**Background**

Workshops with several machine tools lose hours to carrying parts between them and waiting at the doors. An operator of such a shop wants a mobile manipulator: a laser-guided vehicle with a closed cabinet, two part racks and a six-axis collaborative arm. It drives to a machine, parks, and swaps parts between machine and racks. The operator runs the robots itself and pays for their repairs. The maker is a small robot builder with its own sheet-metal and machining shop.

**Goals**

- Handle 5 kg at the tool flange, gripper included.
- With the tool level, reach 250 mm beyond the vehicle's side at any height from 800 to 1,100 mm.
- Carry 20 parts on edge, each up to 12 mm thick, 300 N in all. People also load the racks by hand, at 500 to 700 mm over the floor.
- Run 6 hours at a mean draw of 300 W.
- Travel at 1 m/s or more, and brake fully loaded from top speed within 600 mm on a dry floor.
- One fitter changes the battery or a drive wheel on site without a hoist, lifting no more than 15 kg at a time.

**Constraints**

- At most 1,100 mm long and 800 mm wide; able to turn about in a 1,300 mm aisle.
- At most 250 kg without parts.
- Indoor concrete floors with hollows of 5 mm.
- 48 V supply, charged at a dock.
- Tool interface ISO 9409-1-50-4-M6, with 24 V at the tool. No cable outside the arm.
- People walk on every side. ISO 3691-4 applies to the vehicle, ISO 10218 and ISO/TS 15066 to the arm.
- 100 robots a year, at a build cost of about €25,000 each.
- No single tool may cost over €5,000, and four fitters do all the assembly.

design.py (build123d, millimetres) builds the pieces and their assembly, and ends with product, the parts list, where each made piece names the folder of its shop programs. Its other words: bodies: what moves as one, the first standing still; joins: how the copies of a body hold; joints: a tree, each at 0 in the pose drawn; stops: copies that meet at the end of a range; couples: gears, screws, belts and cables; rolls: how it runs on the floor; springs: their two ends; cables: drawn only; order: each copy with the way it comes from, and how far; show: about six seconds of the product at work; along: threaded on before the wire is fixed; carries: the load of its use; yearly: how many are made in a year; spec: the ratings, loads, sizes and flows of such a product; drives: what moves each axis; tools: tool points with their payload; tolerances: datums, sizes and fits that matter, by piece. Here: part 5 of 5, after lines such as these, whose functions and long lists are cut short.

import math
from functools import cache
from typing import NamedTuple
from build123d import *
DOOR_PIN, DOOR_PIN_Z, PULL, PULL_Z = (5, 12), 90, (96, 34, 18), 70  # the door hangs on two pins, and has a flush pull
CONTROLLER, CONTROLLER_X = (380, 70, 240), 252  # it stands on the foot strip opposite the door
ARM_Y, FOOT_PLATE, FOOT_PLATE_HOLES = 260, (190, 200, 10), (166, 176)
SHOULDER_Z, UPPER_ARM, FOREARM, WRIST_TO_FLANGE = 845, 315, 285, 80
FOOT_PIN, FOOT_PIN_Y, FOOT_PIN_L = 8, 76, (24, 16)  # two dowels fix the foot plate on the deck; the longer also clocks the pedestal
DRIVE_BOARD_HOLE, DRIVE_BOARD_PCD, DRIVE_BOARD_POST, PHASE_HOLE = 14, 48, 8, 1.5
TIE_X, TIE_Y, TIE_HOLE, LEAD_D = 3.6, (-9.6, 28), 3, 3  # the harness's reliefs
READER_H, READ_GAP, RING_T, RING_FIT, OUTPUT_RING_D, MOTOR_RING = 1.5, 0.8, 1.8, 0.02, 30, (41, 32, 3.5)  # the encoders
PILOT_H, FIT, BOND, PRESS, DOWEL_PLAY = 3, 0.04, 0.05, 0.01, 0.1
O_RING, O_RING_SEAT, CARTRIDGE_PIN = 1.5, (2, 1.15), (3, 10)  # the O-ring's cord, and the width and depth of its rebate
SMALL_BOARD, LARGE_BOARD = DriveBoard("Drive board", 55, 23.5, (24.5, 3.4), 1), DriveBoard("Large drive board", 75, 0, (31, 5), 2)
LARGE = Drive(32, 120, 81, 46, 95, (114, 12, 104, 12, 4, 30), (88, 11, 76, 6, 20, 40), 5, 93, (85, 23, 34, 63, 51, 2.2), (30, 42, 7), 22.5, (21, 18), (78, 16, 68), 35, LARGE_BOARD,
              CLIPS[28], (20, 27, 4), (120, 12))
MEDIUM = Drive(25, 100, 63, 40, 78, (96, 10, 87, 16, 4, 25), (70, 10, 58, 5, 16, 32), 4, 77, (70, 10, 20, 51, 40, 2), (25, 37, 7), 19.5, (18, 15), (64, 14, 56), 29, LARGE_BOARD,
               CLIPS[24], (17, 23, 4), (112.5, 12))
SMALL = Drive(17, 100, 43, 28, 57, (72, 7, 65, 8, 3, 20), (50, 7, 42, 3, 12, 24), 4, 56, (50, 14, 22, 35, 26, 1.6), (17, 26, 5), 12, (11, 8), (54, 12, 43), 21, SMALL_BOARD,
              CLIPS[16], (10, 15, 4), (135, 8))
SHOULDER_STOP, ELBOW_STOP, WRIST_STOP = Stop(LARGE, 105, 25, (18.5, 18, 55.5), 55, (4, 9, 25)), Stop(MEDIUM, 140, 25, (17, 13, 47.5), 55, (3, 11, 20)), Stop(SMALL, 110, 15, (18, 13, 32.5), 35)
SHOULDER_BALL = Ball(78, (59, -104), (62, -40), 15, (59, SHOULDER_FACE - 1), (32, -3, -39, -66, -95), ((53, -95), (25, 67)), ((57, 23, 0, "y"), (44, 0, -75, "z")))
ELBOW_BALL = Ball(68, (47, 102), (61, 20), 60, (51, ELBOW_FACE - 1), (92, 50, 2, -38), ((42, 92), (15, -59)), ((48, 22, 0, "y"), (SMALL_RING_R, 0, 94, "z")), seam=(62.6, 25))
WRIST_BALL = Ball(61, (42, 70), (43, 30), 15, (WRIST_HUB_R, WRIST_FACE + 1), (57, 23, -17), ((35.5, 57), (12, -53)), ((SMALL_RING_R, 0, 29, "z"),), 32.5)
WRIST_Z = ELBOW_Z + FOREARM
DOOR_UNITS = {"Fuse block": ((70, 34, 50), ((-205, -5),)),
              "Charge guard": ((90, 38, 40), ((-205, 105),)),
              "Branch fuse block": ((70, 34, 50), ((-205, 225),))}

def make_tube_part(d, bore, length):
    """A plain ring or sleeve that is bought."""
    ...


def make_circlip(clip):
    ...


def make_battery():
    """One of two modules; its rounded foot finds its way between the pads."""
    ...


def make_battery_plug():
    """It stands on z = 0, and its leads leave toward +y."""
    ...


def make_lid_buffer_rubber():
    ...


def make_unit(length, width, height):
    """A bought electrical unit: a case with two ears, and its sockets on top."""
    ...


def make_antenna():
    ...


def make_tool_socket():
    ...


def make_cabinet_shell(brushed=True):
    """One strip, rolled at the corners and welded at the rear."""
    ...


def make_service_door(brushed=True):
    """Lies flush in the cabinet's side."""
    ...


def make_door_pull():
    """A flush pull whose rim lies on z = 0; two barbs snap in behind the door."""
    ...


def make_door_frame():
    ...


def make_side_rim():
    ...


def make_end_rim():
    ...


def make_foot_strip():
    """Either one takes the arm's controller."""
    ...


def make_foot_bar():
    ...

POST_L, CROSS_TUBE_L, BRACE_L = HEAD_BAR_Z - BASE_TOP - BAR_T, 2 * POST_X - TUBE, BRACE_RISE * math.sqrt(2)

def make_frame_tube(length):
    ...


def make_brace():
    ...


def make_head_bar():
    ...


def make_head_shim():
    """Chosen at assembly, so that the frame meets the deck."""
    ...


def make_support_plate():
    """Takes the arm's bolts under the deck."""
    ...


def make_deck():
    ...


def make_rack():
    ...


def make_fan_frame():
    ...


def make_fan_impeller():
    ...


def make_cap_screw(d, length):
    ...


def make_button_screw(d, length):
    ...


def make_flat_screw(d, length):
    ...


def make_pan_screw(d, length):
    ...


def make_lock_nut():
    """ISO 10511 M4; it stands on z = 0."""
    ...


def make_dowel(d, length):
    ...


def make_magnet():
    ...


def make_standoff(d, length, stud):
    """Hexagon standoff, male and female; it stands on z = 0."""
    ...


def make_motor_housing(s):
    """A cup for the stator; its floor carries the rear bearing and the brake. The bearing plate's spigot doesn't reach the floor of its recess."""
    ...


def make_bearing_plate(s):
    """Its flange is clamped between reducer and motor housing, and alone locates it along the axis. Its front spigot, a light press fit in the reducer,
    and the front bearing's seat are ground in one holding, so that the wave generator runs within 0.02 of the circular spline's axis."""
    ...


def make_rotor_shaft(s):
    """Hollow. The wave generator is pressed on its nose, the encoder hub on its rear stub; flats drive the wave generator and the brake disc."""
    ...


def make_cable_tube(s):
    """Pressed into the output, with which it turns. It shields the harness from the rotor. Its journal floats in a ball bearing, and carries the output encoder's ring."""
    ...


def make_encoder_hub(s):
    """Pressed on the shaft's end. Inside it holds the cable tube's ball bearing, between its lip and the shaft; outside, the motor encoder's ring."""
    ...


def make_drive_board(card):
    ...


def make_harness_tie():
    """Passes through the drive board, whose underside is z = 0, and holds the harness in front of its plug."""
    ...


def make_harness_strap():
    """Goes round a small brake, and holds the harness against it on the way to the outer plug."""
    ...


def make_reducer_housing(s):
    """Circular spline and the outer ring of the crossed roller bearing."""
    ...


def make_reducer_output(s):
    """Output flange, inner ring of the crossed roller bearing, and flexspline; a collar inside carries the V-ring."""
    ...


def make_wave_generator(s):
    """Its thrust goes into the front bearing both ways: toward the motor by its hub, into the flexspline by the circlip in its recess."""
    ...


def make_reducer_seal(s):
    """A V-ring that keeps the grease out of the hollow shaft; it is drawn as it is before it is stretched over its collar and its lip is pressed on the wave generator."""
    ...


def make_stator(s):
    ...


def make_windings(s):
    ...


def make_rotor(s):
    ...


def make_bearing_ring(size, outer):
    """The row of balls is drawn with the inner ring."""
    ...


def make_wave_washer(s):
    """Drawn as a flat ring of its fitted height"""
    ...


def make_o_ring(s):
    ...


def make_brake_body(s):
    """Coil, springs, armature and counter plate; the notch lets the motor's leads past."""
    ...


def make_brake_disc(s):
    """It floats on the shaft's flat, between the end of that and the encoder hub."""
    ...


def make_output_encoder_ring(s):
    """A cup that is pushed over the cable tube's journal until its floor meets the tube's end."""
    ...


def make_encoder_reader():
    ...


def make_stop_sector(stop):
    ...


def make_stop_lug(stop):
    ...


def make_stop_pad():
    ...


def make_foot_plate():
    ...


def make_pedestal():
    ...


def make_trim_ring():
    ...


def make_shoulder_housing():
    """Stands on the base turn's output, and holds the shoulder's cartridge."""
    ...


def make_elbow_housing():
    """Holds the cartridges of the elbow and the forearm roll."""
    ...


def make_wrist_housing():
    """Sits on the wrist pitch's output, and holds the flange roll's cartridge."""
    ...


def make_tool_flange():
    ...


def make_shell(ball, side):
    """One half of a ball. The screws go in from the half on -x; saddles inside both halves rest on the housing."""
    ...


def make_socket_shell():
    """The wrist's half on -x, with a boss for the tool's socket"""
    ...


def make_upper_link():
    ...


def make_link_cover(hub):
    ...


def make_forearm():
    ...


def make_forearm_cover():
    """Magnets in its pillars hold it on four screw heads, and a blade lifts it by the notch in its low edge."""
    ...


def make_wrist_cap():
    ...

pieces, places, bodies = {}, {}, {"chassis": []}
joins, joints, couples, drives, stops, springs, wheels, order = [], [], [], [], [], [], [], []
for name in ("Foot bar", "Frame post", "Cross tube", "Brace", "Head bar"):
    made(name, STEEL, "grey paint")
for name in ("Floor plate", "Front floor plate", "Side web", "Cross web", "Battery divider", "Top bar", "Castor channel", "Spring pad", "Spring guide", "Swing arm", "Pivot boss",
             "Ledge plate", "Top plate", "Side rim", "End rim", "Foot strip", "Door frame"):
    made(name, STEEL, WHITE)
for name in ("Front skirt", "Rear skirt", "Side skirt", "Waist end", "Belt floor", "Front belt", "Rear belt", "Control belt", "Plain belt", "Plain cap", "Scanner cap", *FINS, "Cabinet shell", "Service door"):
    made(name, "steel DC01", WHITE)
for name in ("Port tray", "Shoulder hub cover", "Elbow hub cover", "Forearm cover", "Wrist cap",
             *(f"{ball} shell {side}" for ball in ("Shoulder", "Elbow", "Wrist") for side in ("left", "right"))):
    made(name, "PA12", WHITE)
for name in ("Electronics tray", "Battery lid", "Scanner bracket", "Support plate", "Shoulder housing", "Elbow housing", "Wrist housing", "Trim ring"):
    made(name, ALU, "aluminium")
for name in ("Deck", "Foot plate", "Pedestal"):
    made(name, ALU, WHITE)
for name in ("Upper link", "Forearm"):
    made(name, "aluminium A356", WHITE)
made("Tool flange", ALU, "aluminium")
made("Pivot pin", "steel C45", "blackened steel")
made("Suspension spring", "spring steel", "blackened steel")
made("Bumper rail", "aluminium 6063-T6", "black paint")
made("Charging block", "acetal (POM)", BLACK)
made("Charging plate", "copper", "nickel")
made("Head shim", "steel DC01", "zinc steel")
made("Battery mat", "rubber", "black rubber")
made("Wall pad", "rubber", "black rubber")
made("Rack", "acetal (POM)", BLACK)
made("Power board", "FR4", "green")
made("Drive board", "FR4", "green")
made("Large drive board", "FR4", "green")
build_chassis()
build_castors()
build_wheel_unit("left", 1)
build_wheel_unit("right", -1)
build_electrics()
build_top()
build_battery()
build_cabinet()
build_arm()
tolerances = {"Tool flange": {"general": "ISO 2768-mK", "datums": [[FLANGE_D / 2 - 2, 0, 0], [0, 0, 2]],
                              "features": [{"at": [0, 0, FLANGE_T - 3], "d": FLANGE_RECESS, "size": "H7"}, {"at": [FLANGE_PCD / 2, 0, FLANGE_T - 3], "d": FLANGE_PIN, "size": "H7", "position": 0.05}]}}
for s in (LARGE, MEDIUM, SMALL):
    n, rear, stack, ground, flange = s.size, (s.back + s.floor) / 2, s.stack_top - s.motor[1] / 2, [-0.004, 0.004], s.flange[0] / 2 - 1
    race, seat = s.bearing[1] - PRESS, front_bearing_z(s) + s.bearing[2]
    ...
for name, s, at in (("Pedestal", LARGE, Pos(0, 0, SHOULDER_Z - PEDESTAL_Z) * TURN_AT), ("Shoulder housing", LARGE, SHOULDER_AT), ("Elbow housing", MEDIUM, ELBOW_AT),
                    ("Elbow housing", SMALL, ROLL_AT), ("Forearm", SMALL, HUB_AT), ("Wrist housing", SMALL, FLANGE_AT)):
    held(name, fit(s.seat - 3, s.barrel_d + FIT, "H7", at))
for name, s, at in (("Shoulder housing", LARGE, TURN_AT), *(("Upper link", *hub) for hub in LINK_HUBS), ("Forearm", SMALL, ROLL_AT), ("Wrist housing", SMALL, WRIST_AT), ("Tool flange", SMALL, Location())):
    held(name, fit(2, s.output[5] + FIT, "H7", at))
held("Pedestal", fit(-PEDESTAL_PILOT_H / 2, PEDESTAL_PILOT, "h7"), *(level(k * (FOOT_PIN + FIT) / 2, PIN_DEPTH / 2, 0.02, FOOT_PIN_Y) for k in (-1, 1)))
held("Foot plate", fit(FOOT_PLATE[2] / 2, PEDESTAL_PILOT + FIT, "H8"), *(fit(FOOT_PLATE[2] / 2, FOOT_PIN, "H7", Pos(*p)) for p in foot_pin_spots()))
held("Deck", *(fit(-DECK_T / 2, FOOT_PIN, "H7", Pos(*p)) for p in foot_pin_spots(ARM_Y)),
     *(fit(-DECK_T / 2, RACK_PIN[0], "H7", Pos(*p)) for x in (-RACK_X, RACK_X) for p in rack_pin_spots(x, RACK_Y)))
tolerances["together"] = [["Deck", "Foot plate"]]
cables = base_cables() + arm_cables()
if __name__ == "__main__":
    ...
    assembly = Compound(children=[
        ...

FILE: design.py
        *[place * make_lid_buffer_rubber() for place in places["Lid buffer rubber"]],  # Lid buffer rubber
        *[place * make_cap_screw(10, 16) for place in places["Cap screw M10x16, thread lock"]],  # Cap screw M10x16, thread lock
        *[place * make_battery() for place in places["Battery"]],  # Battery
        *[place * make_battery_plug() for place in places["Battery plug"]],  # Battery plug
        *[place * make_unit(*CONTROLLER) for place in places["Arm controller"]],  # Arm controller
        *[place * make_unit(*DOOR_UNITS["Fuse block"][0]) for place in places["Fuse block"]],  # Fuse block
        *[place * make_unit(*DOOR_UNITS["Branch fuse block"][0]) for place in places["Branch fuse block"]],  # Branch fuse block
        *[place * make_unit(*DOOR_UNITS["Charge guard"][0]) for place in places["Charge guard"]],  # Charge guard
        *[place * make_foot_bar() for place in places["Foot bar"]],  # Foot bar
        *[place * make_frame_tube(POST_L) for place in places["Frame post"]],  # Frame post
        *[place * make_head_bar() for place in places["Head bar"]],  # Head bar
        *[place * make_brace() for place in places["Brace"]],  # Brace
        *[place * make_frame_tube(CROSS_TUBE_L) for place in places["Cross tube"]],  # Cross tube
        *[place * make_cabinet_shell() for place in places["Cabinet shell"]],  # Cabinet shell
        *[place * make_side_rim() for place in places["Side rim"]],  # Side rim
        *[place * make_end_rim() for place in places["End rim"]],  # End rim
        *[place * make_foot_strip() for place in places["Foot strip"]],  # Foot strip
        *[place * make_door_frame() for place in places["Door frame"]],  # Door frame
        *[place * make_fan_frame() for place in places["Fan frame"]],  # Fan frame
        *[place * make_fan_impeller() for place in places["Fan impeller"]],  # Fan impeller
        *[place * make_button_screw(4, 35) for place in places["Button screw M4x35, thread lock"]],  # Button screw M4x35, thread lock
        *[place * make_lock_nut() for place in places["Lock nut"]],  # Lock nut
        *[place * make_deck() for place in places["Deck"]],  # Deck
        *[place * make_antenna() for place in places["Antenna"]],  # Antenna
        *[place * make_tube_part(22, 16, 5) for place in places["Antenna nut"]],  # Antenna nut
        *[place * make_cap_screw(10, 30) for place in places["Cap screw M10x30, thread lock"]],  # Cap screw M10x30, thread lock
        *[place * make_head_shim() for place in places["Head shim"]],  # Head shim
        *[place * make_support_plate() for place in places["Support plate"]],  # Support plate
        *[place * make_flat_screw(6, 16) for place in places["Countersunk screw M6x16"]],  # Countersunk screw M6x16
        *[place * make_rack() for place in places["Rack"]],  # Rack
        *[place * make_cap_screw(4, 12) for place in places["Cap screw M4x12, thread lock"]],  # Cap screw M4x12, thread lock
        *[place * make_service_door() for place in places["Service door"]],  # Service door
        *[place * make_door_pull() for place in places["Door pull"]],  # Door pull
        *[place * make_dowel(*DOOR_PIN) for place in places["Dowel 5x12"]],  # Dowel 5x12
        *[place * make_motor_housing(LARGE) for place in places["Motor housing 32"]],  # Motor housing 32
        *[place * make_bearing_plate(LARGE) for place in places["Bearing plate 32"]],  # Bearing plate 32
        *[place * make_o_ring(LARGE) for place in places["O-ring 32"]],  # O-ring 32
        *[place * make_stator(LARGE) for place in places["Stator 32"]],  # Stator 32
        *[place * make_windings(LARGE) for place in places["Stator windings 32"]],  # Stator windings 32
        *[place * make_rotor_shaft(LARGE) for place in places["Rotor shaft 32"]],  # Rotor shaft 32
        *[place * make_rotor(LARGE) for place in places["Motor rotor 32"]],  # Motor rotor 32
        *[place * make_bearing_ring(LARGE.bearing, True) for place in places["Bearing outer ring 32"]],  # Bearing outer ring 32
        *[place * make_bearing_ring(LARGE.bearing, False) for place in places["Bearing inner ring 32"]],  # Bearing inner ring 32
        *[place * make_reducer_housing(LARGE) for place in places["Reducer housing 32"]],  # Reducer housing 32
        *[place * make_reducer_output(LARGE) for place in places["Reducer output 32"]],  # Reducer output 32
        *[place * make_wave_generator(LARGE) for place in places["Wave generator 32"]],  # Wave generator 32
        *[place * make_reducer_seal(LARGE) for place in places["Reducer seal 32"]],  # Reducer seal 32
        *[place * make_wave_washer(LARGE) for place in places["Wave washer 32"]],  # Wave washer 32
        *[place * make_brake_body(LARGE) for place in places["Brake body 32"]],  # Brake body 32
        *[place * make_brake_disc(LARGE) for place in places["Brake disc 32"]],  # Brake disc 32
        *[place * make_cable_tube(LARGE) for place in places["Cable tube 32"]],  # Cable tube 32
        *[place * make_encoder_hub(LARGE) for place in places["Encoder hub 32"]],  # Encoder hub 32
        *[place * make_tube_part(*MOTOR_RING) for place in places["Motor encoder ring"]],  # Motor encoder ring
        *[place * make_output_encoder_ring(LARGE) for place in places["Output encoder ring 32"]],  # Output encoder ring 32
        *[place * make_drive_board(LARGE_BOARD) for place in places["Large drive board"]],  # Large drive board
        *[place * make_drive_board(SMALL_BOARD) for place in places["Drive board"]],  # Drive board
        *[place * make_encoder_reader() for place in places["Encoder reader"]],  # Encoder reader
        *[place * make_dowel(6, 12) for place in places["Dowel 6x12"]],  # Dowel 6x12
        *[place * make_tube_part(5 - BOND, LEAD_D + 0.4, 5) for place in places["Lead bush"]],  # Lead bush
        *[place * make_bearing_ring(LARGE.tube_bearing, True) for place in places["Tube bearing outer ring 32"]],  # Tube bearing outer ring 32
        *[place * make_bearing_ring(LARGE.tube_bearing, False) for place in places["Tube bearing inner ring 32"]],  # Tube bearing inner ring 32
        *[place * make_circlip(LARGE.clip) for place in places["Circlip 28"]],  # Circlip 28
        *[place * make_dowel(*CARTRIDGE_PIN) for place in places["Dowel 3x10"]],  # Dowel 3x10
        *[place * make_harness_tie() for place in places["Harness tie"]],  # Harness tie
        *[place * make_harness_strap() for place in places["Harness strap"]],  # Harness strap
        *[place * make_cap_screw(3, 12) for place in places["Cap screw M3x12, thread lock"]],  # Cap screw M3x12, thread lock
        *[place * make_standoff(2.5, DRIVE_BOARD_POST, 6) for place in places["Standoff M2.5x8"]],  # Standoff M2.5x8
        *[place * make_pan_screw(2.5, 5) for place in places["Pan screw M2.5x5"]],  # Pan screw M2.5x5
        *[place * make_cap_screw(4, 25) for place in places["Cap screw M4x25, thread lock"]],  # Cap screw M4x25, thread lock
        *[place * make_stop_sector(SHOULDER_STOP) for place in places["Stop sector 32"]],  # Stop sector 32
        *[place * make_stop_pad() for place in places["Stop pad"]],  # Stop pad
        *[place * make_cap_screw(4, 30) for place in places["Cap screw M4x30, thread lock"]],  # Cap screw M4x30, thread lock
        *[place * make_cap_screw(4, 55) for place in places["Cap screw M4x55, thread lock"]],  # Cap screw M4x55, thread lock
        *[place * make_motor_housing(MEDIUM) for place in places["Motor housing 25"]],  # Motor housing 25
        *[place * make_bearing_plate(MEDIUM) for place in places["Bearing plate 25"]],  # Bearing plate 25
        *[place * make_o_ring(MEDIUM) for place in places["O-ring 25"]],  # O-ring 25
        *[place * make_stator(MEDIUM) for place in places["Stator 25"]],  # Stator 25
        *[place * make_windings(MEDIUM) for place in places["Stator windings 25"]],  # Stator windings 25
        *[place * make_rotor_shaft(MEDIUM) for place in places["Rotor shaft 25"]],  # Rotor shaft 25
        *[place * make_rotor(MEDIUM) for place in places["Motor rotor 25"]],  # Motor rotor 25
        *[place * make_bearing_ring(MEDIUM.bearing, True) for place in places["Bearing outer ring 25"]],  # Bearing outer ring 25
        *[place * make_bearing_ring(MEDIUM.bearing, False) for place in places["Bearing inner ring 25"]],  # Bearing inner ring 25
        *[place * make_reducer_housing(MEDIUM) for place in places["Reducer housing 25"]],  # Reducer housing 25
        *[place * make_reducer_output(MEDIUM) for place in places["Reducer output 25"]],  # Reducer output 25
        *[place * make_wave_generator(MEDIUM) for place in places["Wave generator 25"]],  # Wave generator 25
        *[place * make_reducer_seal(MEDIUM) for place in places["Reducer seal 25"]],  # Reducer seal 25
        *[place * make_wave_washer(MEDIUM) for place in places["Wave washer 25"]],  # Wave washer 25
        *[place * make_brake_body(MEDIUM) for place in places["Brake body 25"]],  # Brake body 25
        *[place * make_brake_disc(MEDIUM) for place in places["Brake disc 25"]],  # Brake disc 25
        *[place * make_cable_tube(MEDIUM) for place in places["Cable tube 25"]],  # Cable tube 25
        *[place * make_encoder_hub(MEDIUM) for place in places["Encoder hub 25"]],  # Encoder hub 25
        *[place * make_output_encoder_ring(MEDIUM) for place in places["Output encoder ring 25"]],  # Output encoder ring 25
        *[place * make_dowel(5, 10) for place in places["Dowel 5x10"]],  # Dowel 5x10
        *[place * make_bearing_ring(MEDIUM.tube_bearing, True) for place in places["Tube bearing outer ring 25"]],  # Tube bearing outer ring 25
        *[place * make_bearing_ring(MEDIUM.tube_bearing, False) for place in places["Tube bearing inner ring 25"]],  # Tube bearing inner ring 25
        *[place * make_circlip(MEDIUM.clip) for place in places["Circlip 24"]],  # Circlip 24
        *[place * make_stop_sector(ELBOW_STOP) for place in places["Stop sector 25"]],  # Stop sector 25
        *[place * make_motor_housing(SMALL) for place in places["Motor housing 17"]],  # Motor housing 17
        *[place * make_bearing_plate(SMALL) for place in places["Bearing plate 17"]],  # Bearing plate 17
        *[place * make_o_ring(SMALL) for place in places["O-ring 17"]],  # O-ring 17
        *[place * make_stator(SMALL) for place in places["Stator 17"]],  # Stator 17
        *[place * make_windings(SMALL) for place in places["Stator windings 17"]],  # Stator windings 17
        *[place * make_rotor_shaft(SMALL) for place in places["Rotor shaft 17"]],  # Rotor shaft 17
        *[place * make_rotor(SMALL) for place in places["Motor rotor 17"]],  # Motor rotor 17
        *[place * make_bearing_ring(SMALL.bearing, True) for place in places["Bearing outer ring 17"]],  # Bearing outer ring 17
        *[place * make_bearing_ring(SMALL.bearing, False) for place in places["Bearing inner ring 17"]],  # Bearing inner ring 17
        *[place * make_reducer_housing(SMALL) for place in places["Reducer housing 17"]],  # Reducer housing 17
        *[place * make_reducer_output(SMALL) for place in places["Reducer output 17"]],  # Reducer output 17
        *[place * make_wave_generator(SMALL) for place in places["Wave generator 17"]],  # Wave generator 17
        *[place * make_reducer_seal(SMALL) for place in places["Reducer seal 17"]],  # Reducer seal 17
        *[place * make_wave_washer(SMALL) for place in places["Wave washer 17"]],  # Wave washer 17
        *[place * make_brake_body(SMALL) for place in places["Brake body 17"]],  # Brake body 17
        *[place * make_brake_disc(SMALL) for place in places["Brake disc 17"]],  # Brake disc 17
        *[place * make_cable_tube(SMALL) for place in places["Cable tube 17"]],  # Cable tube 17
        *[place * make_encoder_hub(SMALL) for place in places["Encoder hub 17"]],  # Encoder hub 17
        *[place * make_output_encoder_ring(SMALL) for place in places["Output encoder ring 17"]],  # Output encoder ring 17
        *[place * make_dowel(3, 6) for place in places["Dowel 3x6"]],  # Dowel 3x6
        *[place * make_bearing_ring(SMALL.tube_bearing, True) for place in places["Tube bearing outer ring 17"]],  # Tube bearing outer ring 17
        *[place * make_bearing_ring(SMALL.tube_bearing, False) for place in places["Tube bearing inner ring 17"]],  # Tube bearing inner ring 17
        *[place * make_circlip(SMALL.clip) for place in places["Circlip 16"]],  # Circlip 16
        *[place * make_cap_screw(3, 20) for place in places["Cap screw M3x20, thread lock"]],  # Cap screw M3x20, thread lock
        *[place * make_stop_sector(WRIST_STOP) for place in places["Stop sector 17"]],  # Stop sector 17
        *[place * make_cap_screw(3, 35) for place in places["Cap screw M3x35, thread lock"]],  # Cap screw M3x35, thread lock
        *[place * make_trim_ring() for place in places["Trim ring"]],  # Trim ring
        *[place * make_foot_plate() for place in places["Foot plate"]],  # Foot plate
        *[place * make_dowel(FOOT_PIN, FOOT_PIN_L[0]) for place in places["Dowel 8x24"]],  # Dowel 8x24
        *[place * make_dowel(FOOT_PIN, FOOT_PIN_L[1]) for place in places["Dowel 8x16"]],  # Dowel 8x16
        *[place * make_pedestal() for place in places["Pedestal"]],  # Pedestal
        *[place * make_cap_screw(8, 45) for place in places["Cap screw M8x45, thread lock"]],  # Cap screw M8x45, thread lock
        *[place * make_shoulder_housing() for place in places["Shoulder housing"]],  # Shoulder housing
        *[place * make_upper_link() for place in places["Upper link"]],  # Upper link
        *[place * make_stop_lug(SHOULDER_STOP) for place in places["Stop lug 32"]],  # Stop lug 32
        *[place * make_stop_lug(ELBOW_STOP) for place in places["Stop lug 25"]],  # Stop lug 25
        *[place * make_cap_screw(4, 20) for place in places["Cap screw M4x20, thread lock"]],  # Cap screw M4x20, thread lock
        *[place * make_elbow_housing() for place in places["Elbow housing"]],  # Elbow housing
        *[place * make_forearm() for place in places["Forearm"]],  # Forearm
        *[place * make_cap_screw(3, 6) for place in places["Cap screw M3x6, thread lock"]],  # Cap screw M3x6, thread lock
        *[place * make_forearm_cover() for place in places["Forearm cover"]],  # Forearm cover
        *[place * make_magnet() for place in places["Magnet"]],  # Magnet
        *[place * make_wrist_housing() for place in places["Wrist housing"]],  # Wrist housing
        *[place * make_tool_flange() for place in places["Tool flange"]],  # Tool flange
        *[place * make_tool_socket() for place in places["Tool socket"]],  # Tool socket
        *[place * make_tube_part(11, 8, 2.5) for place in places["Tool socket nut"]],  # Tool socket nut
        *[place * make_shell(SHOULDER_BALL, -1) for place in places["Shoulder shell right"]],  # Shoulder shell right
        *[place * make_cap_screw(3, 8) for place in places["Cap screw M3x8, thread lock"]],  # Cap screw M3x8, thread lock
        *[place * make_shell(SHOULDER_BALL, 1) for place in places["Shoulder shell left"]],  # Shoulder shell left
        *[place * make_pan_screw(2.9, 13) for place in places["Tapping screw 2.9x13"]],  # Tapping screw 2.9x13
        *[place * make_shell(ELBOW_BALL, -1) for place in places["Elbow shell right"]],  # Elbow shell right
        *[place * make_shell(ELBOW_BALL, 1) for place in places["Elbow shell left"]],  # Elbow shell left
        *[place * make_socket_shell() for place in places["Wrist shell right"]],  # Wrist shell right
        *[place * make_shell(WRIST_BALL, 1) for place in places["Wrist shell left"]],  # Wrist shell left
        *[place * make_link_cover(0) for place in places["Shoulder hub cover"]],  # Shoulder hub cover
        *[place * make_link_cover(1) for place in places["Elbow hub cover"]],  # Elbow hub cover
        *[place * make_wrist_cap() for place in places["Wrist cap"]],  # Wrist cap
    ])

product = {
    "name": "Mobile manipulator robot with a six-axis collaborative arm",
    "yearly": 100,
    "pieces": pieces,
    "bodies": bodies,
    "joins": joins,
    "joints": joints,
    "stops": stops,  # the controller keeps the arm's ranges; the lugs of the three pitch axes meet their pads 3 degrees further on
    "springs": springs,
    "couples": couples,  # the teeth and rollers inside the bought reducers aren't drawn
    "drives": drives,
    "tools": [{"on": "Tool flange-1", "at": [0, ARM_Y, WRIST_Z + WRIST_TO_FLANGE], "payload_kg": 5}],
    "rolls": {"along": [0, -1, 0], "wheels": wheels},  # it also steers, by running its two wheels at different speeds
    "cables": cables,
    "order": order,
    "carries": [{"on": ["Rack-1", "Rack-2"], "newtons": 300}],
    "tolerances": tolerances,
    "spec": {"grams": 210000, "volts": 48, "watts": 300, "run_hours": 6, "mates": [["Tool flange-1", "PCD 50"]]},
    "show": [{"move": {"roll": 400}, "seconds": 1.5},
             {"move": {"base turn": -62, "shoulder": 5, "elbow": -128, "wrist pitch": -47}, "seconds": 1.5},
             {"move": {"shoulder": 30, "elbow": -134, "wrist pitch": -16, "flange roll": 28}, "seconds": 0.7},
             {"move": {"shoulder": 20, "elbow": -70, "wrist pitch": -80}, "seconds": 0.6},
             {"move": {"base turn": 0, "shoulder": 55, "elbow": -35, "forearm roll": 90, "wrist pitch": 40, "flange roll": 180}, "seconds": 1.5},
             {"move": {"shoulder": 0, "elbow": 0, "forearm roll": 0, "wrist pitch": 0, "flange roll": 0}, "seconds": 1.2}],
}
